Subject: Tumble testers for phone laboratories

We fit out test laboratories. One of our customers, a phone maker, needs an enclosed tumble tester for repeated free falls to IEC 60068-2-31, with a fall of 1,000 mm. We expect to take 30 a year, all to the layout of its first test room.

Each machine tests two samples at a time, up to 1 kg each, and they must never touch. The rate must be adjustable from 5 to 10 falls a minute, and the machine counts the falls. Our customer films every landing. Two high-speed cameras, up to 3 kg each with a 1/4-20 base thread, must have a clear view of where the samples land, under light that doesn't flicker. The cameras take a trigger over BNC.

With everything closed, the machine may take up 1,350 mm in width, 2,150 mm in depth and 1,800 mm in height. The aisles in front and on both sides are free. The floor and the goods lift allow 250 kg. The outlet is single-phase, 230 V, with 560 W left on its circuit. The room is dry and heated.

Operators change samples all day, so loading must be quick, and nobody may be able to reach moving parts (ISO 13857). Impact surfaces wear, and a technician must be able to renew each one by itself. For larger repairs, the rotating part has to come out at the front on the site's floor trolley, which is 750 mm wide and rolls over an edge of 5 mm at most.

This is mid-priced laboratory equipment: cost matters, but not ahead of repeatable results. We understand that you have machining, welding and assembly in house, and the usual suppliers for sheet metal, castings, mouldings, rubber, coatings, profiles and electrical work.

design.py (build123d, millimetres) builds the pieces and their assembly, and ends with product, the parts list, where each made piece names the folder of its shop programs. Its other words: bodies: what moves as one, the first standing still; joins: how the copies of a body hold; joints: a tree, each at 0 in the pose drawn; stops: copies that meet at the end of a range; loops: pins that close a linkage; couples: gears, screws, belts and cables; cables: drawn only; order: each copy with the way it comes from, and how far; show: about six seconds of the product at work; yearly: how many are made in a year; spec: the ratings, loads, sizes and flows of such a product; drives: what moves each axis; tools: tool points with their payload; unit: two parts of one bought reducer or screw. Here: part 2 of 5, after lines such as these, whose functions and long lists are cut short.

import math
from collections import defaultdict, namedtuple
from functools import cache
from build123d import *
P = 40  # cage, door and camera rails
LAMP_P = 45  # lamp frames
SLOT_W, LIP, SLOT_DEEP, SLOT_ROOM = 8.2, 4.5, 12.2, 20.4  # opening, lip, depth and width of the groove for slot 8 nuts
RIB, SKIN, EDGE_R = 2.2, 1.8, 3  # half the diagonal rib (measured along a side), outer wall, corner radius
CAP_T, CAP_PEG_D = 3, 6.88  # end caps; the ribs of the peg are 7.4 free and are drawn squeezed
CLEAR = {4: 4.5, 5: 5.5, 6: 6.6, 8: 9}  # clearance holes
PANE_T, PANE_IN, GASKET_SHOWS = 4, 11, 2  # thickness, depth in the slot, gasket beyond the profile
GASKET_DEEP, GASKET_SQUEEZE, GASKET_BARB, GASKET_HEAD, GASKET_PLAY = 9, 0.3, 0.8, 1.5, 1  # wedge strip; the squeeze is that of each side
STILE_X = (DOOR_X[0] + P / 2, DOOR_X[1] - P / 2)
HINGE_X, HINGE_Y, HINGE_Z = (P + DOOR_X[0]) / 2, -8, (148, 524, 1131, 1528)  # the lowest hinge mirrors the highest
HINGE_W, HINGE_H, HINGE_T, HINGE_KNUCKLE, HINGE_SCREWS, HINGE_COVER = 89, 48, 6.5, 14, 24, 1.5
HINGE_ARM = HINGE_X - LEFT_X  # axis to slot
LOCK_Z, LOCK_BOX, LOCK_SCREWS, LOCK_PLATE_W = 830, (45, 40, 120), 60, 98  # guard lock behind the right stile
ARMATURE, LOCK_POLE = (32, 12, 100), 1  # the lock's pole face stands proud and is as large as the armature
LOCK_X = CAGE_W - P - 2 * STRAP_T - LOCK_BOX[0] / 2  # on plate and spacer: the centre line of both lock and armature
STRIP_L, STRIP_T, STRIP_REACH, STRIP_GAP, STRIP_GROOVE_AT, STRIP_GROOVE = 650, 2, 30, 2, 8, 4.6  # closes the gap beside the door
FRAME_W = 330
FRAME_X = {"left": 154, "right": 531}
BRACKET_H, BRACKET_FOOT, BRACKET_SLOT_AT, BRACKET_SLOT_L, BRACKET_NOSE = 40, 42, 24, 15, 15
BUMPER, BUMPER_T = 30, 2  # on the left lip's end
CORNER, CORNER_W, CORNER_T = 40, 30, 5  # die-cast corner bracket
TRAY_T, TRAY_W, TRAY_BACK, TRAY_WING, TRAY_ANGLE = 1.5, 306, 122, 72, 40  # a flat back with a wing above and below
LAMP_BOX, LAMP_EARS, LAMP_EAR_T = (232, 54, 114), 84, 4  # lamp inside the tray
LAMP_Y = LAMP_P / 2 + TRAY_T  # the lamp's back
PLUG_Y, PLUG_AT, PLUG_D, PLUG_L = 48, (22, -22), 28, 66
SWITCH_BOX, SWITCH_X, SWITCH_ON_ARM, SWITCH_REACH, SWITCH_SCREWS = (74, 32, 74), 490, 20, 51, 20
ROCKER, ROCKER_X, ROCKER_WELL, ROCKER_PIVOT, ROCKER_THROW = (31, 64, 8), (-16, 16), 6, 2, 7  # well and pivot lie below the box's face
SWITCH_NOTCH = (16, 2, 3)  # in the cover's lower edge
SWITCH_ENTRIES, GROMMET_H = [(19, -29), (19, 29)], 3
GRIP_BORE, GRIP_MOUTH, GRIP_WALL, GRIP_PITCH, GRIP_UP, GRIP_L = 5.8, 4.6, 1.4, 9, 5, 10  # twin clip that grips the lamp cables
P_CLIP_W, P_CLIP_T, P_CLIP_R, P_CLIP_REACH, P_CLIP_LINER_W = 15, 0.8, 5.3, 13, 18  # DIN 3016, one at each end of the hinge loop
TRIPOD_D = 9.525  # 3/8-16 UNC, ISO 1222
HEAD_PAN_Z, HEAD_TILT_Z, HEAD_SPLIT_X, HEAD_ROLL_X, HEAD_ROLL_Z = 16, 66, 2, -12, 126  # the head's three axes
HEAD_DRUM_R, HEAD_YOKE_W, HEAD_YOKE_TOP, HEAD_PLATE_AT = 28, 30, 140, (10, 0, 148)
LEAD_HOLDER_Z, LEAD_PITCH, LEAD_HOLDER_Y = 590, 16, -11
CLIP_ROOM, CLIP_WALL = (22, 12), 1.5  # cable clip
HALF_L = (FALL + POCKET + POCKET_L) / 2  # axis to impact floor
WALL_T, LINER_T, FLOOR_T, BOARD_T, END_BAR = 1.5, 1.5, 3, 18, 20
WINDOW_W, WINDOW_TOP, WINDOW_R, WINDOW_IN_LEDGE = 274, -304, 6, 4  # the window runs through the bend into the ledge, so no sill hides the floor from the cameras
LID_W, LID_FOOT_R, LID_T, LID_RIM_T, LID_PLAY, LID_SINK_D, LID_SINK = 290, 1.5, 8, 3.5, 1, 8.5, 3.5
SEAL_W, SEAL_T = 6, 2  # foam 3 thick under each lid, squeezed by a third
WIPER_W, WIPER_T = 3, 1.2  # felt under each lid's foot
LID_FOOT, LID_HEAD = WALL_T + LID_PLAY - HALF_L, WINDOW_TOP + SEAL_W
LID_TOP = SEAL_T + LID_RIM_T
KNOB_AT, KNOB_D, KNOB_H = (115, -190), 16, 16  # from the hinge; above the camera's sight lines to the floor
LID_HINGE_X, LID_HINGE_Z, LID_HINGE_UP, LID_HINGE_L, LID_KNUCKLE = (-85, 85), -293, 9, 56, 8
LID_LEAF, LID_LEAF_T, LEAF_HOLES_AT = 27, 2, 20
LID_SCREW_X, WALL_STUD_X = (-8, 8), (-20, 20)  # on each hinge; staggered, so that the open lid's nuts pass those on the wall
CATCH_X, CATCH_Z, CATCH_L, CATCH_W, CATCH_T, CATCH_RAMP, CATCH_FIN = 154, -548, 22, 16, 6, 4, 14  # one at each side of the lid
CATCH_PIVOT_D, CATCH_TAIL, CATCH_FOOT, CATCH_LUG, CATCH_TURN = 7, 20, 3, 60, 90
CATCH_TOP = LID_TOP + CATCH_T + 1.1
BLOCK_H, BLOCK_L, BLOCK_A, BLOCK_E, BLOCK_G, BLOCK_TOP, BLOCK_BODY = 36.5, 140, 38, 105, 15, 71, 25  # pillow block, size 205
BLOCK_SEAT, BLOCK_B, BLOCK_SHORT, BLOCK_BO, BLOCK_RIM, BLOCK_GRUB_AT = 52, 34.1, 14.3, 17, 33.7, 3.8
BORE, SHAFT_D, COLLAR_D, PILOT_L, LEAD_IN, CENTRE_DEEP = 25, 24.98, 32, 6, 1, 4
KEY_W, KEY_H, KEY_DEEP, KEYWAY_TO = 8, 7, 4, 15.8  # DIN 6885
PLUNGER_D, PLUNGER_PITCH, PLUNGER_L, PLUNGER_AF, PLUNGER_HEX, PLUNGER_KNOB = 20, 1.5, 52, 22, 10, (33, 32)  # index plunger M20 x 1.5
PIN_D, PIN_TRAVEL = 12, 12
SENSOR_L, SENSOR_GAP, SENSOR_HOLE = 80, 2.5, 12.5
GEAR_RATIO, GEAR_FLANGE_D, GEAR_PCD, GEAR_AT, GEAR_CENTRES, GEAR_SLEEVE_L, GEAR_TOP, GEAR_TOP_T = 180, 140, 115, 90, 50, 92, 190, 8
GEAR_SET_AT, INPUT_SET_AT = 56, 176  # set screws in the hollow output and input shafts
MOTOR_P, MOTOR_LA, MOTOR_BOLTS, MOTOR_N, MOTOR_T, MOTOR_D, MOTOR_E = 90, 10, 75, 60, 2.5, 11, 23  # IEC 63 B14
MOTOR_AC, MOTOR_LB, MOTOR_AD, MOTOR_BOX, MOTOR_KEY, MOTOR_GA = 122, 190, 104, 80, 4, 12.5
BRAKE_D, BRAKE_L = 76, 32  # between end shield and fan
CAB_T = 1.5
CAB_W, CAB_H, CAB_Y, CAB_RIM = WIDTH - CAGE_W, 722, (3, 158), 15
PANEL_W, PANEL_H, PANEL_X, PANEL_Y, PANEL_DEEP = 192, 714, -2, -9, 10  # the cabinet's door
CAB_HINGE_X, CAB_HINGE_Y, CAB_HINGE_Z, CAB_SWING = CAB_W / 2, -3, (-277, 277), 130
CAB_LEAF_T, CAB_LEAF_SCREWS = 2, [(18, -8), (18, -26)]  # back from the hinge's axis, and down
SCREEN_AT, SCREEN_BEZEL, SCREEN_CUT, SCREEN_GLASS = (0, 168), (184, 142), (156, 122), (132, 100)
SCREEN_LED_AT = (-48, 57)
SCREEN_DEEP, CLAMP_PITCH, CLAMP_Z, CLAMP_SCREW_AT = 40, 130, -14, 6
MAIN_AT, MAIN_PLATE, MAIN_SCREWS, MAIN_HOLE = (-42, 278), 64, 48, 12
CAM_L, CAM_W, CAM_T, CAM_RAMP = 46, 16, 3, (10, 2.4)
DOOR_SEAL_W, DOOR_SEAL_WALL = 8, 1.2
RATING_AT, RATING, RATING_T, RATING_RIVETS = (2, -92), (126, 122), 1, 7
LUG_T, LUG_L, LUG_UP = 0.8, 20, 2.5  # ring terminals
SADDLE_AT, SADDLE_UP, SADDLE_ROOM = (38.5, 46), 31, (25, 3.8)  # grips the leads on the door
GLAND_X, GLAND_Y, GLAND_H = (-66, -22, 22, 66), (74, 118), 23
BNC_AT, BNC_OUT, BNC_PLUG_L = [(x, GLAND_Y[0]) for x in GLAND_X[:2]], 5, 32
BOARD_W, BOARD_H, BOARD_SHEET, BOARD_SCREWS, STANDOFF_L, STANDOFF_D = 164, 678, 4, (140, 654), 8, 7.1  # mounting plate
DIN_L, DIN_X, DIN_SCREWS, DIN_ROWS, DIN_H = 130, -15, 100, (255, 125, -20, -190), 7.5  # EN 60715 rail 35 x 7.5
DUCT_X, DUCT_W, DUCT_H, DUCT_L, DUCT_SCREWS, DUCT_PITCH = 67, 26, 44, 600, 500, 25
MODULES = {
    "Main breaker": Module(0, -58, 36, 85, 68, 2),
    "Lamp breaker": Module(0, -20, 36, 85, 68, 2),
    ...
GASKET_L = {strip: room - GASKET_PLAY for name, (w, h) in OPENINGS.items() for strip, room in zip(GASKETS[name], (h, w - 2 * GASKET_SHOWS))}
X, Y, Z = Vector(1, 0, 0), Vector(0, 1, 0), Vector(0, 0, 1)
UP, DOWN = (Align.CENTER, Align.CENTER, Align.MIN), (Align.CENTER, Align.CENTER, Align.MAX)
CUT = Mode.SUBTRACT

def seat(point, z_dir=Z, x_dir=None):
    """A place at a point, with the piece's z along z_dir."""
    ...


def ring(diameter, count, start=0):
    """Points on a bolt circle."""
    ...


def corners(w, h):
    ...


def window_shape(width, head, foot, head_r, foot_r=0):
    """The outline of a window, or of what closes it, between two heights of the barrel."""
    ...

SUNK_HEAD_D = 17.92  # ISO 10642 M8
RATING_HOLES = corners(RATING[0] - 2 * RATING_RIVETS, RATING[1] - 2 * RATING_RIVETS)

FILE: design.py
def make_rating_plate():
    with BuildPart() as plate:
        with BuildSketch():
            RectangleRounded(*RATING, 3)
            with Locations(*RATING_HOLES):
                Circle(1.6, mode=CUT)
        extrude(amount=RATING_T)
    return plate.part


DIN_HOLES = [(DIN_X + x, z) for z in DIN_ROWS for x in (-DIN_SCREWS / 2, DIN_SCREWS / 2)]
DUCT_HOLES = [(DUCT_X, z) for z in (-DUCT_SCREWS / 2, 0, DUCT_SCREWS / 2)]


def make_mounting_plate():
    with BuildPart() as plate:
        with BuildSketch():
            RectangleRounded(BOARD_W, BOARD_H, 3)
            with Locations(*corners(*BOARD_SCREWS)):
                Circle(CLEAR[5] / 2, mode=CUT)
            with Locations(*DIN_HOLES, *DUCT_HOLES):
                Circle(2, mode=CUT)  # M4
        extrude(amount=BOARD_SHEET)
    return plate.part


# ================================================================ standard fasteners
PITCH = {4: 0.7, 5: 0.8, 6: 1, 8: 1.25}
BUTTON_HEAD = {4: (7.6, 2.2, 2.5), 5: (9.5, 2.75, 3), 6: (10.5, 3.3, 4), 8: (14, 4.4, 5)}  # ISO 7380: diameter, height, key
CAP_HEAD = {5: (8.5, 5, 4), 6: (10, 6, 5), 8: (13, 8, 6)}  # ISO 4762
NUT = {4: (7, 3.2), 5: (8, 4.7), 6: (10, 5.2), 8: (13, 6.8), 12: (18, 6), 16: (22, 5), 20: (30, 10)}  # across flats, height


def turned(*outline):
    """A solid of revolution about z through (radius, z) points."""
    with BuildPart() as solid:
        with BuildSketch(Plane.XZ):
            Polygon(*outline, align=None)
        revolve(axis=Axis.Z)
    return solid.part


def socket_screw(d, length, head, key):
    """head: the outline from the shank up to the top face."""
    top = head[-1][1]
    with BuildPart() as screw:
        add(turned((0, -length), (d / 2 - 0.6, -length), (d / 2, 0.6 - length), *head, (0, top)))
        with BuildSketch(Plane.XY.offset(top)):
            RegularPolygon(key / 2, 6, major_radius=False)
        extrude(amount=-0.55 * key, mode=CUT)
    return screw.part


def button_screw(d, length):
    wide, high, key = BUTTON_HEAD[d]
    return socket_screw(d, length, [(d / 2, 0), (wide / 2, 0), (wide / 2, 0.15 * high), (0.42 * wide, 0.55 * high), (0.62 * key, high)], key)


def cap_screw(d, length):
    wide, high, key = CAP_HEAD[d]
    return socket_screw(d, length, [(d / 2, 0), (wide / 2, 0), (wide / 2, 0.9 * high), (0.45 * wide, high)], key)


def sunk_screw(length):
    return socket_screw(8, length, [(4, 4 - SUNK_HEAD_D / 2), (SUNK_HEAD_D / 2, 0)], 5)


def set_screw(length):
    return socket_screw(6, length, [(3, 0)], 3)


def hex_nut(d, collar=0):
    flats, high = NUT[d]
    with BuildPart() as nut:
        with BuildSketch():
            RegularPolygon(flats / 2, 6, major_radius=False)
        extrude(amount=high)
        if collar:
            Cylinder(0.46 * flats, high + collar, align=UP)
        Hole(d / 2)
    return nut.part


def washer(bore, outside, thick):
    return turned((bore / 2, 0), (outside / 2, 0), (outside / 2, thick), (bore / 2, thick))


def clinch_stud(d, length):  # its ribbed head is pressed flush into the sheet, which flows into a groove under it; only the shank is drawn
    return turned((0, 0), (d / 2, 0), (d / 2, length - 0.6), (d / 2 - 0.6, length), (0, length))


def dowel(d, length):
    return turned((0, 0), (0.4 * d, 0), (d / 2, 0.1 * d), (d / 2, length - 0.1 * d), (0.4 * d, length), (0, length))


def rivet(d, grip):
    head = [(d / 2, 0), (0.875 * d, 0), (0.75 * d, 0.3 * d), (0.4 * d, 0.53 * d), (0, 0.6 * d)]
    return turned(*[(r, -grip - z) for r, z in reversed(head)], *head)


def parallel_key(length):
    with BuildPart() as key:
        with BuildSketch():
            SlotOverall(length, KEY_W)
        extrude(amount=KEY_H)
    return key.part


def slot_nut(d):
    """Slot 8 nut; its shoulders lie on z = 0 and the groove runs along x."""
    side = [(4.35, -6.4), (6.75, -4), (6.75, 0), (3.9, 0), (3.9, 1.2)]
    with BuildPart() as nut:
        with BuildSketch(Plane.YZ.offset(-8)):
            Polygon(*side, *[(-y, z) for y, z in reversed(side)], align=None)
        extrude(amount=22)
        with Locations((11.65, 0, -6.4)):
            Cone(0.6, 1.6, 1.3, align=DOWN)  # the sprung ball
        Hole(d / 2)
    return nut.part


# ================================================================ bought fittings for the profiles
def end_cap(size):
    with BuildPart() as cap:
        with BuildSketch():
            RectangleRounded(size, size, EDGE_R)
        extrude(amount=CAP_T)
        ribs = [p for z in (-9, -6, -3) for p in ((3, z), (CAP_PEG_D / 2, z + 1), (CAP_PEG_D / 2, z + 2), (3, z + 2))]
        add(turned((0, -9), *ribs, (3, 0), (0, 0)))
    return cap.part


def gasket(name):
    """A wedge strip, drawn free: 4.8 thick for the gap of 4.2 beside a pane. Its nose leads it in and its barb catches behind the lip.
    The profile's face lies on z = 0, the slot runs along x, and the pane stands toward -y."""
    lip, back = SLOT_W / 2, PANE_T - SLOT_W / 2 - GASKET_SQUEEZE
    head = [(back, GASKET_SHOWS), (back + GASKET_HEAD, GASKET_SHOWS), (lip + GASKET_HEAD, 0.8), (lip + GASKET_HEAD, 0)]
    neck = [(lip + GASKET_SQUEEZE, 0), (lip + GASKET_SQUEEZE, -LIP), (lip + GASKET_BARB, -LIP)]
    nose = [(lip - 1.5, -GASKET_DEEP), (back + 1, -GASKET_DEEP), (back, -LIP)]
    with BuildPart() as strip:
        with BuildSketch(Plane.YZ):
            Polygon(*reversed(head + neck + nose), align=None)
        extrude(amount=GASKET_L[name] / 2, both=True)
    return strip.part


def make_corner_bracket():
    with BuildPart() as bracket:
        with BuildSketch():
            Polygon((0, 0), (CORNER, 0), (CORNER, CORNER_T + 2), (CORNER_T + 2, CORNER), (0, CORNER), align=None)
        extrude(amount=CORNER_W / 2, both=True)
        with Locations((CORNER_T, CORNER_T)):
            Box(CORNER, CORNER, CORNER_W - 6, align=(Align.MIN, Align.MIN, Align.CENTER), mode=CUT)
        with Locations(seat((CORNER / 2, 0, 0), Y), seat((0, CORNER / 2, 0), X)):
            Cylinder(CLEAR[8] / 2, 2 * CORNER_T, mode=CUT)
    return bracket.part


def snap_legs(length):
    """Two legs that catch behind a slot's lips. The profile's face lies on z = 0 and the slot runs along x."""
    edge = SLOT_W / 2
    leg = [(edge - 0.8, 0), (edge - 0.8, -LIP - 2), (edge - 0.3, -LIP - 2), (edge + 0.4, -LIP - 0.4), (edge + 0.4, -LIP), (edge, -LIP), (edge, 0)]
    with BuildPart() as legs:
        with BuildSketch(Plane.YZ):
            Polygon(*leg, align=None)
            mirror(about=Plane.YZ)
        extrude(amount=length / 2, both=True)
    return legs.part


def slot_cover(length):
    with BuildPart() as cover:
        Box(length, SLOT_W + 2, 0.8, align=UP)
        add(snap_legs(length))
    return cover.part


def make_gap_strip():
    """Snaps into the lock post's slot and reaches behind the door; two ribs on its back hold the lock's cable."""
    front = P / 2 + STRIP_GAP
    with BuildPart() as strip:
        with BuildSketch(Plane.YZ):
            Polygon((-SLOT_W, 0), (front + STRIP_T, 0), (front + STRIP_T, STRIP_REACH), (front, STRIP_REACH), (front, STRIP_T), (-SLOT_W, STRIP_T), align=None)
            with Locations((front + STRIP_T, STRIP_GROOVE_AT)):
                Rectangle(STRIP_GROOVE, STRIP_GROOVE + STRIP_T, align=(Align.MIN, Align.CENTER))
                Rectangle(STRIP_GROOVE, STRIP_GROOVE, align=(Align.MIN, Align.CENTER), mode=CUT)
        extrude(amount=STRIP_L / 2, both=True)
        add(snap_legs(STRIP_L))
    return strip.part


def make_cable_clip():
    wide, high = CLIP_ROOM
    with BuildPart() as clip:
        with BuildSketch(Plane.YZ):
            with Locations((0, high / 2 + CLIP_WALL)):
                RectangleRounded(wide + 2 * CLIP_WALL, high + 2 * CLIP_WALL, 3)
                RectangleRounded(wide, high, 1.5, mode=CUT)
        extrude(amount=5, both=True)
        add(snap_legs(10))
    return clip.part


def make_cable_grip():
    """Snaps into a slot that runs along x; each of its two sprung seats grips a cable of 6."""
    with BuildPart() as grip:
        with BuildSketch(Plane.YZ):
            Rectangle(2 * GRIP_PITCH, GRIP_UP - GRIP_BORE / 4, align=(Align.CENTER, Align.MIN))
            with Locations((-GRIP_PITCH / 2, GRIP_UP), (GRIP_PITCH / 2, GRIP_UP)):
                Circle(GRIP_BORE / 2 + GRIP_WALL)
                Circle(GRIP_BORE / 2, mode=CUT)
                Rectangle(GRIP_MOUTH, GRIP_BORE, align=(Align.CENTER, Align.MIN), mode=CUT)
        extrude(amount=GRIP_L / 2, both=True)
        add(snap_legs(GRIP_L))
    return grip.part


def make_p_clip():
    """Its screw lies on the z axis and has drawn both legs together; the loop lies toward +y."""
    with BuildPart() as band:
        with BuildSketch():
            SlotCenterPoint((0, P_CLIP_REACH / 2), (0, 0), P_CLIP_W)
            Circle(CLEAR[6] / 2, mode=CUT)
            with Locations((0, P_CLIP_REACH)):
                Rectangle(P_CLIP_W, P_CLIP_W, align=(Align.CENTER, Align.MIN), mode=CUT)
        extrude(amount=2 * P_CLIP_T)
        with Locations(seat((0, P_CLIP_REACH, P_CLIP_R), X)):
            Cylinder(P_CLIP_R, P_CLIP_W)
            Hole(P_CLIP_R - P_CLIP_T)
    return band.part


def make_p_clip_liner():
    with BuildPart() as sleeve:
        with Locations(seat((0, P_CLIP_REACH, P_CLIP_R), X)):
            Cylinder(P_CLIP_R - P_CLIP_T, P_CLIP_LINER_W)
            Hole(GRIP_BORE / 2)
    return sleeve.part


def make_bumper():
    with BuildPart() as pad:
        with BuildSketch():
            RectangleRounded(BUMPER, BUMPER, 2)
        extrude(amount=BUMPER_T)
    return pad.part


def make_levelling_foot():
    with BuildPart() as foot:
        add(turned((0, 0), (15, 0), (15, 3.5), (13.5, 5), (8, 7), (4, 7), (4, 42.3), (3.3, 43), (0, 43)))
        with BuildSketch(Plane.XY.offset(7)):
            RegularPolygon(7, 6, major_radius=False)
        extrude(amount=6)
    return foot.part


def hinge_leaf(side, knuckles):
    """A door hinge's leaf: the pin lies on the z axis, the profile's face at y = -HINGE_Y."""
    r = HINGE_KNUCKLE / 2
    with BuildPart() as leaf:
        with Locations((side * (HINGE_W / 2 + r + 0.5) / 2, -HINGE_Y - HINGE_T / 2)):
            Box(HINGE_W / 2 - r - 0.5, HINGE_T, HINGE_H)
        for z, high in knuckles:
            with Locations((0, 0, z)):
                Cylinder(r, high)
                with Locations((side * (r + 1) / 2, r / 2 + 0.75)):
                    Box(r + 1, r - 1.5, high)
        with Locations(*[seat((side * HINGE_ARM, -HINGE_Y - HINGE_T, z), -Y) for z in (-HINGE_SCREWS / 2, HINGE_SCREWS / 2)]):
            CounterSinkHole(4.2, SUNK_HEAD_D / 2, counter_sink_angle=90)
        with Locations(*[seat((side * (HINGE_ARM + x), 0, 0), Y) for x in (-12, 12)]):
            Hole(2)  # pegs of the cover
    return leaf.part


def make_hinge_post_leaf():
    with BuildPart() as leaf:
        add(hinge_leaf(-1, [(-3 * HINGE_H / 8, HINGE_H / 4), (3 * HINGE_H / 8, HINGE_H / 4)]))
        Cylinder(3, HINGE_H)
    return leaf.part


def make_hinge_door_leaf():
    with BuildPart() as leaf:
        add(hinge_leaf(1, [(0, HINGE_H / 2 - 0.1)]))
        Hole(3.03)
    return leaf.part


def make_hinge_cover():
    with BuildPart() as cover:
        with BuildSketch():
            RectangleRounded(HINGE_W - 2 * HINGE_ARM, HINGE_H, 1.5)
        extrude(amount=HINGE_COVER)
        with GridLocations(24, 0, 2, 1):
            Cylinder(2, 5, align=DOWN)
    return cover.part


def make_guard_lock():
    """Its side lies on z = 0; the magnet faces +x and the lead leaves toward -y."""
    deep, wide, high = LOCK_BOX
    with BuildPart() as lock:
        with BuildSketch():
            RectangleRounded(wide, high, 4)
        extrude(amount=deep)
        with BuildSketch(Plane(origin=(wide / 2 - 4, 0, deep / 2), x_dir=Z, z_dir=X)):
            RectangleRounded(ARMATURE[0], ARMATURE[2], 4)
        extrude(amount=4 + LOCK_POLE)  # pole face
        with Locations(seat((0, -high / 2, deep / 2), -Y)):
            Cylinder(7.5, 22, align=UP)  # M12 plug
        with GridLocations(0, LOCK_SCREWS, 1, 2):
            Cylinder(2.5, 12, align=UP, mode=CUT)
    return lock.part


def make_lock_armature():
    wide, thick, high = ARMATURE
    with BuildPart() as plate:
        with BuildSketch():
            RectangleRounded(wide, high, 4)
        extrude(amount=thick)
        with Locations(*[(STILE_X[1] - LOCK_X, y, thick) for y in (-LOCK_SCREWS / 2, LOCK_SCREWS / 2)]):
            CounterBoreHole(CLEAR[6] / 2, 5.5, 6.5)
    return plate.part


# ================================================================ bought: lamps, their switch, camera heads
def make_lamp_housing():
    """The back lies on y = 0 and the light leaves toward +y; the sockets are in the side toward -x."""
    wide, deep, high = LAMP_BOX
    with BuildPart() as lamp:
        with BuildSketch(Plane.XZ):
            RectangleRounded(wide, high, 6)
        extrude(amount=-(deep - 4))
        with GridLocations(16, 0, 13, 1):
            Box(11, 36, high, mode=CUT)  # cooling fins
        with Locations(*[(x, LAMP_EAR_T / 2, z) for x, z in corners((wide + TRAY_W) / 2, LAMP_EARS)]):
            Box((TRAY_W - wide) / 2, LAMP_EAR_T, 18)
        with Locations(*[seat((x, 0, z), Y) for x, z in corners(FRAME_W - LAMP_P, LAMP_EARS)]):
            Hole(CLEAR[6] / 2)
        with Locations(*[seat((-wide / 2, PLUG_Y - LAMP_Y, z), X) for z in PLUG_AT]):
            Cylinder(8, 12, align=UP, mode=CUT)  # inlet and link outlet, M16
    return lamp.part


def make_lamp_lens():
    wide, deep, high = LAMP_BOX
    with BuildPart() as lens:
        with BuildSketch():
            RectangleRounded(wide - 12, high - 12, 4)
        extrude(amount=2)
        with Locations((0, 0, 2)):
            with GridLocations(52, 48, 4, 2):
                Cone(21, 13, 2, align=UP)  # 12 degree beams
    return lens.part


def make_lamp_plug():
    with BuildPart() as plug:
        add(turned((0, -10), (8, -10), (8, 0), (11, 0), (11, PLUG_L), (0, PLUG_L)))
        with BuildSketch(Plane.XY.offset(PLUG_L - 30)):
            RectangleRounded(PLUG_D, PLUG_D, 7)
        extrude(amount=26)
    return plug.part


def make_lamp_switch_box():
    """Its back lies on z = 0."""
    wide, deep, high = SWITCH_BOX
    with BuildPart() as box:
        with BuildSketch():
            RectangleRounded(wide, high, 6)
        extrude(amount=deep)
        fillet(box.edges().group_by(Axis.Z)[-1], 2)
        with Locations(*[(FRAME_X["left"] + FRAME_W + BRACKET_SLOT_AT - SWITCH_X, y) for y in (-SWITCH_SCREWS / 2, SWITCH_SCREWS / 2)]):
            Cylinder(2, 10, align=UP, mode=CUT)
        with Locations(*SWITCH_ENTRIES):
            Cylinder(6, GROMMET_H, align=DOWN)  # grommets, with cord grips behind them
        with Locations((0, 0, deep)):
            Box(2 * ROCKER[0] + 2, ROCKER[1] + 2, ROCKER_WELL, align=DOWN, mode=CUT)
        with Locations((0, -high / 2, deep)):
            Box(*SWITCH_NOTCH, align=(Align.CENTER, Align.MIN, Align.MAX), mode=CUT)  # a screwdriver prises the cover off here
        with Locations(seat((0, 0, deep - ROCKER_PIVOT), X)):
            Cylinder(1, wide - 4)
    return box.part


def make_lamp_switch_rocker():
    """Switched on; its pivot lies on the x axis."""
    wide, high, thick = ROCKER
    underside = Plane.XY.rotated((-ROCKER_THROW / 2, 0, 0)).offset(-ROCKER_PIVOT)
    with BuildPart() as rocker:
        with BuildSketch(underside):
            RectangleRounded(wide, high, 1.5)
        extrude(amount=thick)
        with BuildSketch(underside.offset(thick)):
            with Locations((0, 5)):
                RectangleRounded(12, 10, 1)
        extrude(amount=-0.4, mode=CUT)  # window of its pilot light
        with Locations(seat((0, 0, 0), X)):
            Hole(1.05)
    return rocker.part


def make_head_base():
    """The geared head stands on z = 0; its worms, which are not drawn, hold each axis where its knob leaves it."""
    with BuildPart() as base:
        add(turned((0, 0), (30, 0), (30, HEAD_PAN_Z - 1), (29, HEAD_PAN_Z), (10, HEAD_PAN_Z), (10, 32), (0, 32)))
        Cylinder(TRIPOD_D / 2, 14, align=UP, mode=CUT)
    return base.part


TILT_SEAT = seat((HEAD_SPLIT_X, 0, HEAD_TILT_Z), X)  # where the yoke's drum meets the pan body
ROLL_SEAT = seat((HEAD_ROLL_X, 0, HEAD_ROLL_Z), Y)


def make_head_pan():
    with BuildPart() as pan:
        add(turned((0, HEAD_PAN_Z), (27, HEAD_PAN_Z), (27, 22), (29, 24), (29, 44), (22, 50), (0, 50)))
        with Locations(seat((0, -14, 28), X)):
            add(turned((0, 0), (11, 0), (11, 42), (5, 44), (5, 58), (15, 60), (17, 64), (17, 80), (13, 85), (0, 85)))  # pan knob
        Cylinder(10.05, 33, align=UP, mode=CUT)
        with Locations(TILT_SEAT):
            Cylinder(HEAD_DRUM_R + 0.3, 40, align=UP, mode=CUT)
            add(turned((0, -43), (14, -43), (17, -40), (17, -24), (24, -24), (HEAD_DRUM_R, -20), (HEAD_DRUM_R, 0), (8, 0), (8, 20), (0, 20)))  # tilt knob and barrel
    return pan.part


def make_head_yoke():
    nose = HEAD_YOKE_TOP - HEAD_ROLL_Z
    with BuildPart() as yoke:
        with BuildSketch(Plane.XZ) as side:
            Polygon((-20, HEAD_TILT_Z), (34, HEAD_TILT_Z), (42, 104), (30, HEAD_YOKE_TOP), (HEAD_ROLL_X - nose, HEAD_YOKE_TOP), (HEAD_ROLL_X - nose, 104), align=None)
            fillet([v for v in side.vertices() if abs(v.Y - 104) < 1], 30)
            fillet(side.vertices().sort_by_distance((HEAD_ROLL_X - nose, HEAD_YOKE_TOP))[0], nose + 1)
            with Locations((8, 108)):
                SlotOverall(40, 16, mode=CUT)
        extrude(amount=HEAD_YOKE_W / 2, both=True)
        with Locations(TILT_SEAT):
            Cylinder(HEAD_DRUM_R + 0.3, 43, align=DOWN, mode=CUT)
            add(turned((0, 0), (HEAD_DRUM_R, 0), (HEAD_DRUM_R, 24), (24, 28), (0, 28)))
            Cylinder(8.05, 21, align=UP, mode=CUT)
        with Locations(ROLL_SEAT):
            Hole(4.05)
    return yoke.part


def make_head_platform():
    with BuildPart() as platform:
        with BuildSketch(Plane.XZ):
            with Locations((HEAD_ROLL_X, HEAD_ROLL_Z)):
                Circle(10)
                Rectangle(20, HEAD_YOKE_TOP - HEAD_ROLL_Z, align=(Align.CENTER, Align.MIN))
        extrude(amount=HEAD_YOKE_W / 2 + 5, both=True)
        Box(100, HEAD_YOKE_W + 0.2, HEAD_YOKE_TOP, align=UP, mode=CUT)  # leaves a cheek on each side of the yoke
        with Locations(ROLL_SEAT):
            Cylinder(4, HEAD_YOKE_W + 2)
        with BuildSketch(Plane.XY.offset(HEAD_YOKE_TOP)):
            with Locations((12, 0)):
                RectangleRounded(72, 56, 8)
        extrude(amount=16)
        with Locations(seat((-20, -27.5, HEAD_YOKE_TOP), X)):
            add(turned((0, 0), (10, 0), (12, 2), (12, 58), (7, 60), (7, 68), (14, 70), (16, 96), (15, 104), (10, 108), (0, 108)))  # roll knob
        with BuildSketch(Plane.XY.offset(HEAD_PLATE_AT[2])):
            with Locations(HEAD_PLATE_AT[:2]):
                Rectangle(52, 42)
        extrude(amount=8, taper=10, mode=CUT)  # dovetail seat of the quick-release plate
    return platform.part


def make_camera_plate():
    with BuildPart() as plate:
        with BuildSketch():
            RectangleRounded(52, 42, 3)
        extrude(amount=10, taper=10)
        with BuildSketch(Plane.XY.offset(10)):
            RectangleRounded(38, 28, 3)
        extrude(amount=-1.5, mode=CUT)
        Cylinder(3.175, 14.5, align=UP)  # 1/4-20 camera screw
    return plate.part


def make_head_stud():
    """M8 in the slot nut, 3/8-16 in the head; its shoulder bears on the slot's lips."""
    with BuildPart() as stud:
        add(turned((0, -11.4), (3.4, -11.4), (4, -10.8), (4, 0), (TRIPOD_D / 2, 0), (TRIPOD_D / 2, 10.2), (4, 11), (0, 11)))
        with BuildSketch(Plane.XY.offset(11)):
            RegularPolygon(2, 6, major_radius=False)
        extrude(amount=-4, mode=CUT)
    return stud.part


def make_lead_holder():
    """Snaps into a slot that runs along x and parks the two camera leads."""
    with BuildPart() as clip:
        Box(12, 2 * LEAD_PITCH + 4, 20, align=UP)
        with Locations(*[seat((0, y, -LEAD_HOLDER_Y), X) for y in (-LEAD_PITCH / 2, LEAD_PITCH / 2)]):
            Hole(7.25)
        add(snap_legs(12))
    return clip.part


def make_bnc_plug():
    """Its spring contact grips the socket's barrel."""
    return turned((0, 9), (4.8, 9), (4.8, 0), (7.25, 0), (7.25, 14), (5, 15), (5, 24), (3.5, BNC_PLUG_L), (0, BNC_PLUG_L))


def make_bnc_socket():
    return turned((0, -10), (4.75, -10), (4.75, 0), (6.5, 0), (6.5, 3), (4.8, 3), (4.8, BNC_OUT + 8.5), (4.3, BNC_OUT + 9), (0, BNC_OUT + 9))


def make_bnc_nut():
    with BuildPart() as nut:
        with BuildSketch():
            RegularPolygon(6.35, 6, major_radius=False)
            Circle(4.75, mode=CUT)
        extrude(amount=2.5)
    return nut.part


# ================================================================ bought: lid hinge and catch, pillow block, gearbox, motor, switches, index plunger
def lid_leaf(side, level, knuckles, holes):
    """A leaf of a friction hinge. The wall lies on z = 0 and the pin along x; knuckles: middle and length of each."""
    gap = LID_KNUCKLE / 2 + 0.5
    with BuildPart() as leaf:
        with Locations((0, side * (LID_LEAF + gap) / 2, level)):
            Box(LID_HINGE_L, LID_LEAF - gap, LID_LEAF_T, align=UP)
        for x, length in knuckles:
            with Locations((x, side * gap / 2, level)):
                Box(length, gap, LID_LEAF_T, align=UP)
            with Locations((x, side * LID_LEAF_T / 2, level)):
                Box(length, LID_LEAF_T, LID_HINGE_UP - level, align=UP)
            with Locations(seat((x, 0, LID_HINGE_UP), X)):
                Cylinder(LID_KNUCKLE / 2, length)
        with Locations(*[(x, side * LEAF_HOLES_AT) for x in holes]):
            Hole(CLEAR[4] / 2)
    return leaf.part


def make_lid_wall_leaf():
    with BuildPart() as leaf:
        add(lid_leaf(1, 0, [(side * 3 * LID_HINGE_L / 8, LID_HINGE_L / 4) for side in (-1, 1)], WALL_STUD_X))
        with Locations(seat((0, 0, LID_HINGE_UP), X)):
            Cylinder(2, LID_HINGE_L - 1)
    return leaf.part


def make_lid_leaf():
    """Its knuckle grips the pin."""
    with BuildPart() as leaf:
        add(lid_leaf(-1, LID_TOP, [(0, LID_HINGE_L / 2 - 0.2)], LID_SCREW_X))
        with Locations(seat((0, 0, LID_HINGE_UP), X)):
            Hole(2)
    return leaf.part


def make_lid_knob():
    with BuildPart() as knob:
        add(turned((0, 0), (5, 0), (5, KNOB_H - 7), (KNOB_D / 2, KNOB_H - 4), (KNOB_D / 2, KNOB_H), (0, KNOB_H)))
        Cylinder(2, 10, align=UP, mode=CUT)  # M4
    return knob.part


def make_catch_base():
    """Stands on the wall, on two studs. Its lug ends the wing's turn; the sprung detents at both ends are inside."""
    r = CATCH_PIVOT_D / 2
    with BuildPart() as base:
        with BuildSketch():
            SlotCenterPoint((-CATCH_TAIL / 2, 0), (0, 0), CATCH_W)
        extrude(amount=CATCH_FOOT)
        add(turned((0, 0), (CATCH_W / 2, 0), (CATCH_W / 2, LID_TOP), (r, LID_TOP), (r, CATCH_TOP - 1), (r + 1.5, CATCH_TOP - 1), (r + 1.5, CATCH_TOP), (0, CATCH_TOP)))
        with BuildSketch(Plane.XZ):
            with Locations((r + 1, LID_TOP)):
                Rectangle(2, 1.8, align=Align.MIN)
        revolve(axis=Axis.Z, revolution_arc=CATCH_LUG)
        with Locations((0, 0), (-CATCH_TAIL, 0)):
            Hole(CLEAR[4] / 2)
    return base.part


def make_catch_wing():
    """Shut, it points along y. The ramp under its leading side draws the lid down on its seal."""
    r, half = CATCH_PIVOT_D / 2, CATCH_W / 2
    with BuildPart() as wing:
        with BuildSketch():
            SlotCenterPoint((0, (CATCH_L - half) / 2), (0, 0), CATCH_W)
        extrude(amount=CATCH_T)
        with BuildSketch(Plane.XZ):
            Polygon((0, 0), (-2 * half, 2 * CATCH_RAMP), (-2 * half, 0), align=None)
        extrude(amount=-CATCH_L, mode=CUT)
        Cylinder(half, CATCH_T, align=UP)
        with BuildSketch(Plane.XY.offset(CATCH_T)):
            SlotCenterPoint((0, (CATCH_L + half) / 2 - 0.5), (0, half + 2), 4)
        extrude(amount=CATCH_FIN - CATCH_T)  # finger grip
        with BuildSketch(Plane.XZ):
            with Locations((r + 0.8, 0)):
                Rectangle(2.4, 2, align=Align.MIN)
        revolve(axis=Axis.Z, revolution_arc=CATCH_LUG + CATCH_TURN, mode=CUT)
        Hole(r + 0.05)
    return wing.part


def make_lid_seal():
    """Runs along a lid's head and sides, down to the wall's bend, and keeps splinters in the chamber. y counts from the hinge."""
    with BuildPart() as seal:
        with BuildSketch():
            add(window_shape(LID_W, LID_HEAD, 2 * WALL_T - HALF_L, WINDOW_R))
            add(window_shape(LID_W - 2 * SEAL_W, WINDOW_TOP, -HALF_L, 1), mode=CUT)
        extrude(amount=SEAL_T)
    return seal.part


def make_lid_wiper():
    """Closes the gap between a lid's foot and the ledge; it is drawn free."""
    with BuildPart() as wiper:
        Box(LID_W - 2 * LID_FOOT_R, WIPER_T, WIPER_W, align=(Align.CENTER, Align.MAX, Align.MAX))
    return wiper.part


GRUB_WAYS = [Vector(x, y) for x, y in ring(2, 3, 30)[:2]]
GRUB_Z = BLOCK_SHORT - BLOCK_B + BLOCK_GRUB_AT


def make_pillow_block():
    """The shaft lies on the z axis, the foot toward -y."""
    hub = BLOCK_TOP - BLOCK_H
    with BuildPart() as housing:
        with BuildSketch(Plane.XZ.offset(BLOCK_H)):
            RectangleRounded(BLOCK_L, BLOCK_A, 0.3 * BLOCK_A)
            with GridLocations(BLOCK_E, 0, 2, 1):
                SlotOverall(18, 13, mode=CUT)
        extrude(amount=-BLOCK_G)
        with BuildSketch():
            Circle(hub)
            Polygon((-1.12 * hub, 8 - BLOCK_H), (1.12 * hub, 8 - BLOCK_H), (hub, 0), (-hub, 0), align=None)
        extrude(amount=BLOCK_BODY / 2, both=True)
        with Locations(seat((0, 0, 0), Vector(0.6, 0.8, 0), Z)):
            Cylinder(3.5, hub + 3, align=UP)
            Cylinder(2.2, hub + 7, align=UP)  # grease nipple
        Sphere(BLOCK_SEAT / 2 + 0.02, mode=CUT)
    return housing.part


def make_bearing_outer_ring():
    with BuildPart() as outer:
        Sphere(BLOCK_SEAT / 2)
        Cylinder(BLOCK_SEAT, BLOCK_BO, mode=Mode.INTERSECT)
        Hole(BLOCK_RIM / 2 + 0.05)
        with Locations((0, 0, -BLOCK_BO / 2), (0, 0, BLOCK_BO / 2)):
            Cylinder(22, 2.4, mode=CUT)  # the seals lie a little deep
    return outer.part


def make_bearing_inner_ring():
    with BuildPart() as inner:
        with Locations((0, 0, BLOCK_SHORT)):
            Cylinder(BLOCK_RIM / 2, BLOCK_B, align=DOWN)
        Hole(BORE / 2)
        chamfer(inner.edges().filter_by(GeomType.CIRCLE), 0.6)
        with Locations(*[seat((0, 0, GRUB_Z), way, Z) for way in GRUB_WAYS]):
            Cylinder(3, BLOCK_RIM, align=UP, mode=CUT)
    return inner.part


WORM = seat((GEAR_CENTRES, 0, 0), Y, Z)  # in the gearbox, whose output lies on z and whose input points to +y
INPUT_SET, OUTPUT_SET = seat((GEAR_CENTRES, INPUT_SET_AT, 0), -X), seat((0, 0, GEAR_SET_AT), -X)

def make_gearbox_housing():
    with BuildPart() as housing:
        add(turned((0, -GEAR_AT), (GEAR_FLANGE_D / 2, -GEAR_AT), (GEAR_FLANGE_D / 2, 12 - GEAR_AT), (40, 12 - GEAR_AT), (40, -52), (50, -45), (50, 45), (36, 45), (36, 49), (0, 49)))
        with BuildSketch():
            RectangleRounded(120, 120, 14)
        extrude(amount=41, both=True)
        with Locations(WORM):
            ribs = [p for z in range(-50, 60, 16) for p in ((30, z), (34, z), (34, z + 5), (30, z + 5))]
            add(turned((0, -66), (30, -66), *ribs, (30, 130), (28, 136), (28, GEAR_TOP - GEAR_TOP_T), (MOTOR_P / 2, GEAR_TOP - GEAR_TOP_T), (MOTOR_P / 2, GEAR_TOP), (0, GEAR_TOP)))
        with BuildSketch(Plane(WORM).offset(80)):
            SlotOverall(88, 44, rotation=90)
        extrude(amount=50)  # helical stage
        with Locations(WORM):
            add(turned((0, -50), (15.2, -50), (15.2, GEAR_TOP - 3), (MOTOR_N / 2, GEAR_TOP - 3), (MOTOR_N / 2, GEAR_TOP), (0, GEAR_TOP)), mode=CUT)
            with Locations(*[(x, y, GEAR_TOP) for x, y in ring(MOTOR_BOLTS, 4, 45)]):
                Cylinder(CLEAR[5] / 2, GEAR_TOP_T, align=DOWN, mode=CUT)
        add(turned((0, -GEAR_AT), (30, -GEAR_AT), (30, -47), (20.05, -47), (20.05, -12), (36, -12), (36, 12), (20.05, 12), (20.05, 45), (31, 45), (31, 49), (0, 49)), mode=CUT)
        with Locations(INPUT_SET):
            Cylinder(3.5, 30, align=UP, mode=CUT)  # the key reaches the input's set screw
        with Locations(*[(x, y, -GEAR_AT) for x, y in ring(GEAR_PCD, 4, 45)]):
            Cylinder(4, 12, align=UP, mode=CUT)
    return housing.part


def make_gearbox_output():
    """Hollow shaft with the worm wheel, and the disc springs and nut of its slip clutch."""
    half = GEAR_SLEEVE_L / 2
    with BuildPart() as sleeve:
        add(turned((BORE / 2 + LEAD_IN, -half), (20, -half), (20, -11), (34.5, -11), (34.5, 11), (20, 11), (20, half), (30, half), (30, half + 5), (25, half + 5), (25, half + 15), (BORE / 2, half + 15), (BORE / 2, LEAD_IN - half)))
        Box(KEYWAY_TO, KEY_W, 2 * GEAR_SLEEVE_L, align=(Align.MIN, Align.CENTER, Align.CENTER), mode=CUT)
        with Locations(OUTPUT_SET):
            Cylinder(3, 30, align=UP, mode=CUT)
    return sleeve.part


def make_gearbox_input():
    with BuildPart() as worm:
        with Locations(WORM):
            add(turned((0, -48), (10, -48), (10, -25), (15, -25), (15, 25), (10, 25), (10, 140), (15.1, 140), (15.1, GEAR_TOP - 4), (MOTOR_D / 2, GEAR_TOP - 4), (MOTOR_D / 2, GEAR_TOP - 26), (0, GEAR_TOP - 26)))
        with Locations((GEAR_CENTRES, GEAR_TOP - 26, 0)):
            Box(MOTOR_GA - MOTOR_D / 2 + 0.3, 26, MOTOR_KEY, align=(Align.MAX, Align.MIN, Align.CENTER), mode=CUT)
        with Locations(INPUT_SET):
            Cylinder(3, 20, align=UP, mode=CUT)
    return worm.part


def make_gearbox_cover():
    return turned((36, 45), (40, 45), (38, 66), (34, 70), (0, 70), (0, 68), (33, 68), (36, 65))


MOTOR_FRONT, MOTOR_BACK = -0.19 * MOTOR_AC - MOTOR_LA, 0.4 * MOTOR_AC - MOTOR_LB  # the finned part
MOTOR_END = -MOTOR_LB - BRAKE_L
MOTOR_BOX_Z = MOTOR_FRONT - 0.62 * MOTOR_BOX
MOTOR_ENTRY = Vector(0, MOTOR_AD - 24, MOTOR_BOX_Z + MOTOR_BOX / 2 + 18)


def make_motor_housing():
    with BuildPart() as housing:
        with BuildSketch(Plane.XY.offset(MOTOR_FRONT)):
            Circle(MOTOR_AC * 0.44)
            with PolarLocations(MOTOR_AC * 0.445, 24):
                Rectangle(MOTOR_AC * 0.1, MOTOR_AC * 0.02)
        extrude(amount=MOTOR_BACK - MOTOR_FRONT)
        add(turned((0, MOTOR_FRONT - 14), (MOTOR_AC * 0.48, MOTOR_FRONT - 14), (MOTOR_AC * 0.48, MOTOR_FRONT), (MOTOR_P / 2, MOTOR_FRONT), (MOTOR_P / 2, 0), (MOTOR_N / 2, 0), (MOTOR_N / 2, MOTOR_T), (0, MOTOR_T)))
        with Locations(*ring(MOTOR_BOLTS, 4, 45)):
            Cylinder(2.5, MOTOR_LA, align=DOWN, mode=CUT)
        with Locations((0, MOTOR_AD - 1, MOTOR_BOX_Z)):
            Box(MOTOR_BOX, MOTOR_AD - MOTOR_AC * 0.4, MOTOR_BOX, align=(Align.CENTER, Align.MAX, Align.CENTER))  # terminal box
        with Locations((0, MOTOR_AD - 4, MOTOR_BOX_Z)):
            Box(MOTOR_BOX + 4, 8, MOTOR_BOX + 4)  # its lid
        with Locations(MOTOR_ENTRY):
            Cylinder(10, 20, align=DOWN)  # screened cable gland
        Hole(MOTOR_D / 2 + 0.1)
    return housing.part


def make_motor_cowl():
    with BuildPart() as cowl:
        with Locations((0, 0, MOTOR_END)):
            Cylinder(MOTOR_AC / 2, MOTOR_BACK - MOTOR_END, align=UP)
        fillet(cowl.edges().group_by(Axis.Z)[0], MOTOR_AC * 0.05)
        with Locations((0, 0, MOTOR_END + 3)):
            Cylinder(MOTOR_AC * 0.47, MOTOR_AC, align=UP, mode=CUT)
        with BuildSketch(Plane.XY.offset(MOTOR_END)):
            for k in (0.36, 0.3, 0.24, 0.18, 0.12):
                Circle(MOTOR_AC * (k + 0.018))
                Circle(MOTOR_AC * (k - 0.018), mode=CUT)
            with PolarLocations(0, 3):
                Rectangle(MOTOR_AC, MOTOR_AC * 0.04, mode=CUT)
        extrude(amount=4, mode=CUT)  # air grille
    return cowl.part


def make_motor_brake():
    """Springs shut it and its coil opens it; it is wired to the motor's terminal box."""
    with BuildPart() as brake:
        with Locations((0, 0, MOTOR_BACK)):
            Cylinder(BRAKE_D / 2, BRAKE_L, align=DOWN)
            Hole(MOTOR_D / 2 + 0.1)
        chamfer(brake.edges().group_by(Axis.Z)[0].sort_by(SortBy.LENGTH)[-1], 2)
    return brake.part


def make_motor_shaft():
    with BuildPart() as shaft:
        with Locations((0, 0, MOTOR_E)):
            Cylinder(MOTOR_D / 2, MOTOR_E - MOTOR_END - 0.1 * MOTOR_AC, align=DOWN)
        chamfer(shaft.edges().group_by(Axis.Z)[-1], 0.5)
        with Locations((0, MOTOR_GA - MOTOR_D / 2, MOTOR_E / 2)):
            Box(MOTOR_KEY, MOTOR_D / 2, 16, align=(Align.CENTER, Align.MAX, Align.CENTER))
        with Locations((0, 0, MOTOR_END + 0.2 * MOTOR_AC)):
            Cylinder(MOTOR_AC * 0.1, MOTOR_AC * 0.16)  # fan
            with PolarLocations(MOTOR_AC * 0.22, 7):
                Box(MOTOR_AC * 0.28, 3, MOTOR_AC * 0.16)
    return shaft.part


SENSOR_PLUG_L = 36


def make_proximity_switch():
    return turned((0, 0), (5.3, 0), (5.3, 2), (6, 2), (6, SENSOR_L), (0, SENSOR_L))


def make_sensor_plug():
    return turned((6, -8), (7.5, -8), (7.5, 4), (6.5, 5), (6.5, 24), (4, SENSOR_PLUG_L), (0, SENSOR_PLUG_L), (0, 0), (6, 0))


def make_index_plunger():
    """Its hexagon stands on z = 0; the spring and the rest catch are inside."""
    with BuildPart() as body:
        Cylinder(PLUNGER_D / 2, PLUNGER_L, align=DOWN)
        chamfer(body.edges().group_by(Axis.Z)[0], LEAD_IN)
        with BuildSketch():
            RegularPolygon(PLUNGER_AF / 2, 6, major_radius=False)
        extrude(amount=PLUNGER_HEX)
        Hole(PIN_D / 2 + 0.03)
    return body.part


def make_index_pin():
    """Drawn back, where a quarter turn of its knob keeps it while the barrel runs."""
    (wide, high), low = PLUNGER_KNOB, PLUNGER_HEX + PIN_TRAVEL
    with BuildPart() as pin:
        with Locations((0, 0, low)):
            Cylinder(PIN_D / 2, low + PLUNGER_L, align=DOWN)
            add(turned((0, 0), (10, 0), (10, high - 22), (wide / 2, high - 12), (wide / 2, high), (0, high)))
        chamfer(pin.edges().group_by(Axis.Z)[0], LEAD_IN)
        fillet(pin.edges().group_by(Axis.Z)[-1], 8)
    return pin.part


# ================================================================ bought: cabinet fittings; a panel's outer face lies on z = 0
def make_cabinet_hinge_pin():
    with BuildPart() as half:
        Cylinder(5, 16, align=DOWN)
        Box(CAB_LEAF_T, 25, 34, align=(Align.MIN, Align.MIN, Align.MAX))  # screwed to the cabinet's side
        with Locations(*[seat((0, y, z), X) for y, z in CAB_LEAF_SCREWS]):
            Cylinder(CLEAR[4] / 2, 3 * CAB_LEAF_T, mode=CUT)
        with BuildSketch(Plane.XZ):
            Rectangle(5, 2, align=Align.MIN)
        revolve(axis=Axis.Z, revolution_arc=(360 - CAB_SWING) / 2)  # lug: it ends the swing
        Cylinder(2.5, 12, align=UP)
    return half.part


def make_cabinet_hinge_eye():
    lug = (360 - CAB_SWING) / 2
    with BuildPart() as half:
        with Locations((0, 0, 2)):
            Cylinder(5, 16, align=UP)
        with Locations((-3, 0, 11)):
            Box(6, 6, 14)  # welded to the door
        with BuildSketch(Plane.XZ.rotated((0, 0, lug))):
            Rectangle(5, 2, align=Align.MIN)
        revolve(axis=Axis.Z, revolution_arc=lug)
        Cylinder(2.55, 13, align=UP, mode=CUT)
    return half.part


def other_hand(half):
    """The upper hinge is of the other hand and its pin points down, so that the door can't be lifted off."""
    with BuildPart() as mirrored:
        add(half)
        mirror(about=Plane.XY, mode=Mode.REPLACE)
    return mirrored.part


def make_door_gasket():
    """A hollow profile 12 high, drawn as the shut door squeezes it, by 1.5. It pushes back with 53 N, of which the cam takes 29."""
    wide, high, deep, wall = PANEL_W - 7, PANEL_H - 7, CAB_Y[0] - PANEL_Y - CAB_T, DOOR_SEAL_WALL
    with BuildPart() as seal:
        for inset, mode in ((0, Mode.ADD), (wall, CUT)):
            with BuildSketch(Plane.XY.offset(-inset)):
                RectangleRounded(wide - 2 * inset, high - 2 * inset, 9 - inset)
                RectangleRounded(wide - 2 * (DOOR_SEAL_W - inset), high - 2 * (DOOR_SEAL_W - inset), 1 + inset, mode=CUT)
            extrude(amount=2 * inset - deep, mode=mode)
        with Locations(seat((0, DOOR_SEAL_W - high / 2, -deep / 2), Y)):
            Cylinder(1, 4 * wall, mode=CUT)  # vent
    return seal.part


CLAMP_SEATS = [Rot(0, 0, turn) * Pos(x, (SCREEN_CUT[1] - 1) / 2, CLAMP_Z) for turn in (0, 180) for x in (-CLAMP_PITCH / 2, CLAMP_PITCH / 2)]


def make_touch_panel():
    with BuildPart() as panel:
        with BuildSketch():
            RectangleRounded(*SCREEN_BEZEL, 4)
        extrude(amount=6)
        chamfer(panel.edges().group_by(Axis.Z)[-1], 2)
        with Locations((0, 2, 6)):
            Box(*SCREEN_GLASS, 2, align=DOWN, mode=CUT)
        with Locations((*SCREEN_LED_AT, 6)):
            Cylinder(2, 0.5, align=DOWN, mode=CUT)  # window of its status light
        with BuildSketch():
            RectangleRounded(SCREEN_CUT[0] - 1, SCREEN_CUT[1] - 1, 3)
        extrude(amount=-SCREEN_DEEP)
        with Locations(*CLAMP_SEATS):
            with Locations(seat((0, 0, 0), Y)):
                Cylinder(2.5, 4, align=DOWN, mode=CUT)
    return panel.part


def make_touch_glass():
    with BuildPart() as glass:
        Box(*SCREEN_GLASS, 1, align=UP)
    return glass.part


def make_panel_clamp():
    with BuildPart() as clamp:
        Box(14, 2 * CLAMP_SCREW_AT, 10, align=(Align.CENTER, Align.MIN, Align.CENTER))
        with Locations((0, CLAMP_SCREW_AT)):
            Hole(2)
        with Locations(seat((0, 0, 0), Y)):
            Cylinder(2.5, 4, align=DOWN)
    return clamp.part


def make_main_switch_plate():
    with BuildPart() as plate:
        with BuildSketch():
            RectangleRounded(MAIN_PLATE, MAIN_PLATE, 3)
        extrude(amount=6)
        fillet(plate.edges().group_by(Axis.Z)[-1], 1)
        with Locations((0, 0, 6)):
            CounterBoreHole(5, 19.5, 1.5)
            with GridLocations(MAIN_SCREWS, MAIN_SCREWS, 2, 2):
                CounterBoreHole(CLEAR[4] / 2, 4.1, 2.5)
    return plate.part


def make_main_switch_body():
    with BuildPart() as body:
        with BuildSketch(Plane.XY.offset(-CAB_T)):
            RectangleRounded(58, 58, 4)
        extrude(amount=-49)
        with Locations(*[(x, y, z) for x, y in corners(58, 29) for z in (-30, -43)]):
            Box(9, 11, 10, mode=CUT)  # terminals
        Cylinder(4, 9, align=DOWN, mode=CUT)
        with GridLocations(MAIN_SCREWS, MAIN_SCREWS, 2, 2):
            Cylinder(2, 14, align=DOWN, mode=CUT)
    return body.part


def make_main_switch_disc():
    return turned((0, -7), (3.9, -7), (3.9, 4.7), (19, 4.7), (19, 9), (3, 9), (3, 19), (0, 19))


def make_main_switch_grip():
    with BuildPart() as grip:
        with BuildSketch(Plane.XY.offset(9)):
            SlotOverall(42, 11, rotation=90)
        extrude(amount=22, taper=3)
        fillet(grip.edges().group_by(Axis.Z)[-1], 1)
        Cylinder(3, 19, align=UP, mode=CUT)
    return grip.part


def make_stop_body():
    return turned((0, -13), (11, -13), (11, 0), (22, 0), (22, 1), (14.7, 1), (14.7, 10), (13.5, 11), (9.15, 11), (9.15, 5), (0, 5))


def make_stop_head():
    with BuildPart() as head:
        with Locations((0, 0, 17)):
            Cylinder(16, 15, align=UP)
        fillet(head.edges().group_by(Axis.Z)[-1], 8)
        with Locations((0, 0, 10)):
            Cylinder(9, 8, align=UP)
    return head.part


def make_stop_contacts():
    with BuildPart() as contacts:
        add(turned((11, -CAB_T), (14.5, -CAB_T), (14.5, -19), (0, -19), (0, -13), (11, -13)))
        with Locations((0, 0, -19)):
            with GridLocations(10, 0, 2, 1):
                Box(9.7, 38, 28, align=DOWN)
    return contacts.part


CAM_GRIP = CAB_Y[0] + CAB_T - PANEL_Y


def make_cam_lock_barrel():
    with BuildPart() as barrel:
        Cylinder(9.5, CAM_GRIP - 0.2, align=DOWN)
        Box(19, 16, 2 * CAM_GRIP, mode=Mode.INTERSECT)
        add(turned((0, 0), (13, 0), (13, 2), (11, 4), (0, 4)))
        Hole(6.55)
    return barrel.part


def make_cam_lock_plug():
    with BuildPart() as plug:
        add(turned((0, -CAM_GRIP), (6.5, -CAM_GRIP), (6.5, 4), (0, 4)))
        with Locations((0, 0, 4)):
            Box(2.3, 7.8, 14, align=DOWN, mode=CUT)  # keyway
        with BuildSketch(Plane.XY.offset(-CAM_GRIP)):
            SlotCenterPoint(((CAM_W / 2 - CAM_L) / 2, 0), (0, 0), CAM_W)
        extrude(amount=-CAM_T)
        with BuildSketch(Plane(origin=(-CAM_L / 2, CAM_W / 2, -CAM_GRIP), x_dir=Y, z_dir=X)):
            Polygon((0, 0), (-CAM_RAMP[0], 0), (0, -CAM_RAMP[1]), align=None)
        extrude(amount=-CAM_L, mode=CUT)  # the ramp on its leading side draws the door in
    return plug.part


def make_cam_lock_nut():
    with BuildPart() as nut:
        with BuildSketch(Plane.XY.offset(-CAB_T)):
            RegularPolygon(11, 6, major_radius=False)
            Circle(9.5, mode=CUT)
        extrude(amount=-3)
    return nut.part


def make_cable_gland():
    with BuildPart() as gland:
        add(turned((0, -8), (8, -8), (8, 0), (9, 0), (9, 17), (6.5, GLAND_H), (0, GLAND_H)))
        for z, high in ((0, 5), (7, 8)):
            with BuildSketch(Plane.XY.offset(z)):
                RegularPolygon(9.5, 6, major_radius=False)
            extrude(amount=high)
        Hole(5)
    return gland.part


def make_earth_stud():
    return turned((0, 0), (6.5, 0), (6.5, 1), (3, 1), (3, 9.4), (2.4, 10), (0, 10))


def make_mains_plug():
    """CEE 7/7; the cord leaves at z = 0."""
    with BuildPart() as plug:
        add(turned((0, 0), (6, 0), (8, 24), (16, 32), (18.5, 44), (18.5, 62), (0, 62)))
        with Locations((-9.5, 0, 62), (9.5, 0, 62)):
            Cylinder(2.4, 19, align=UP)
    return plug.part


def make_ring_terminal():
    with BuildPart() as lug:
        with BuildSketch():
            Circle(6)
            Rectangle(4, 12, align=(Align.CENTER, Align.MAX))
            Circle(3.2, mode=CUT)
        extrude(amount=LUG_T)
        with Locations(seat((0, -LUG_L, LUG_UP), Y)):
            Cylinder(LUG_UP, 10, align=UP)
    return lug.part


def make_cable_clamp():
    """A saddle on a self-adhesive foot; the leads pass side by side along y."""
    with BuildPart() as saddle:
        Box(25, 25, 1.5, align=UP)
        with BuildSketch(Plane.XZ):
            Rectangle(8, SADDLE_UP, align=(Align.CENTER, Align.MIN))
            with Locations((0, SADDLE_UP)):
                SlotOverall(*[size + 3 for size in SADDLE_ROOM], rotation=-45)
                SlotOverall(*SADDLE_ROOM, rotation=-45, mode=CUT)
        extrude(amount=2.5, both=True)
    return saddle.part


def make_din_rail():
    side = [(13.5, 0), (13.5, DIN_H - 1), (17.5, DIN_H - 1), (17.5, DIN_H), (12.5, DIN_H), (12.5, 1)]
    with BuildPart() as rail:
        with BuildSketch(Plane.YZ):
            Polygon(*side, *[(-y, z) for y, z in reversed(side)], align=None)
        extrude(amount=DIN_L / 2, both=True)
        with GridLocations(DIN_SCREWS, 0, 2, 1):
            Hole(CLEAR[4] / 2)
    return rail.part


def rail_module(name):
    """A unit that clips on the rail, whose face is z = 0: two shoulders with terminals and a nose between them."""
    unit = MODULES[name]
    shoulder = 0.7 * unit.deep
    with BuildPart() as module:
        Box(unit.w, unit.h, shoulder, align=UP)
        Box(unit.w, unit.h - 28, unit.deep, align=UP)
        with GridLocations(0, 37, 1, 2):
            Box(unit.w, 4, 14, align=UP, mode=CUT)
        with BuildSketch(Plane.YZ):
            Polygon((17.5, 14), (17.5, -1), (16.9, -1), (16.9, -1.4), (17.9, -3.5), (19, -3.5), (19, 14), align=None)
            mirror(about=Plane.YZ)
        extrude(amount=unit.w / 2, both=True)  # sprung claws
        with Locations((0, 0, shoulder)):
            with GridLocations(unit.w / (unit.poles + 0.4), unit.h - 14, unit.poles, 2):
                Box(3.4, 4, 3, align=DOWN, mode=CUT)  # terminal screws
        with Locations((0, 0, unit.deep)):
            Box(0.6 * unit.w, 0.4 * (unit.h - 28), 1, align=DOWN, mode=CUT)  # window of its lever, lamps or display
    return module.part


def make_cable_duct():
    with BuildPart() as duct:
        Box(DUCT_W, DUCT_L, DUCT_H, align=UP)
        with Locations((0, 0, 1.5)):
            Box(DUCT_W - 3, DUCT_L, DUCT_H, align=UP, mode=CUT)
        with Locations((-DUCT_W / 2, 0, 6)):
            with GridLocations(0, DUCT_PITCH, 1, 23):
                Box(4, 12, DUCT_H, align=UP, mode=CUT)
        with GridLocations(0, DUCT_SCREWS / 2, 1, 3):
            Hole(CLEAR[4] / 2)
    return duct.part


# ================================================================ where each copy goes, and in which order
places = defaultdict(list)  # piece: the places of its copies
bodies = defaultdict(list)
joins, joints, stops, groups = [], [], [], []
Profile = namedtuple("Profile", "copy start along nuts")
Opening = namedtuple("Opening", "pane sill middle out")
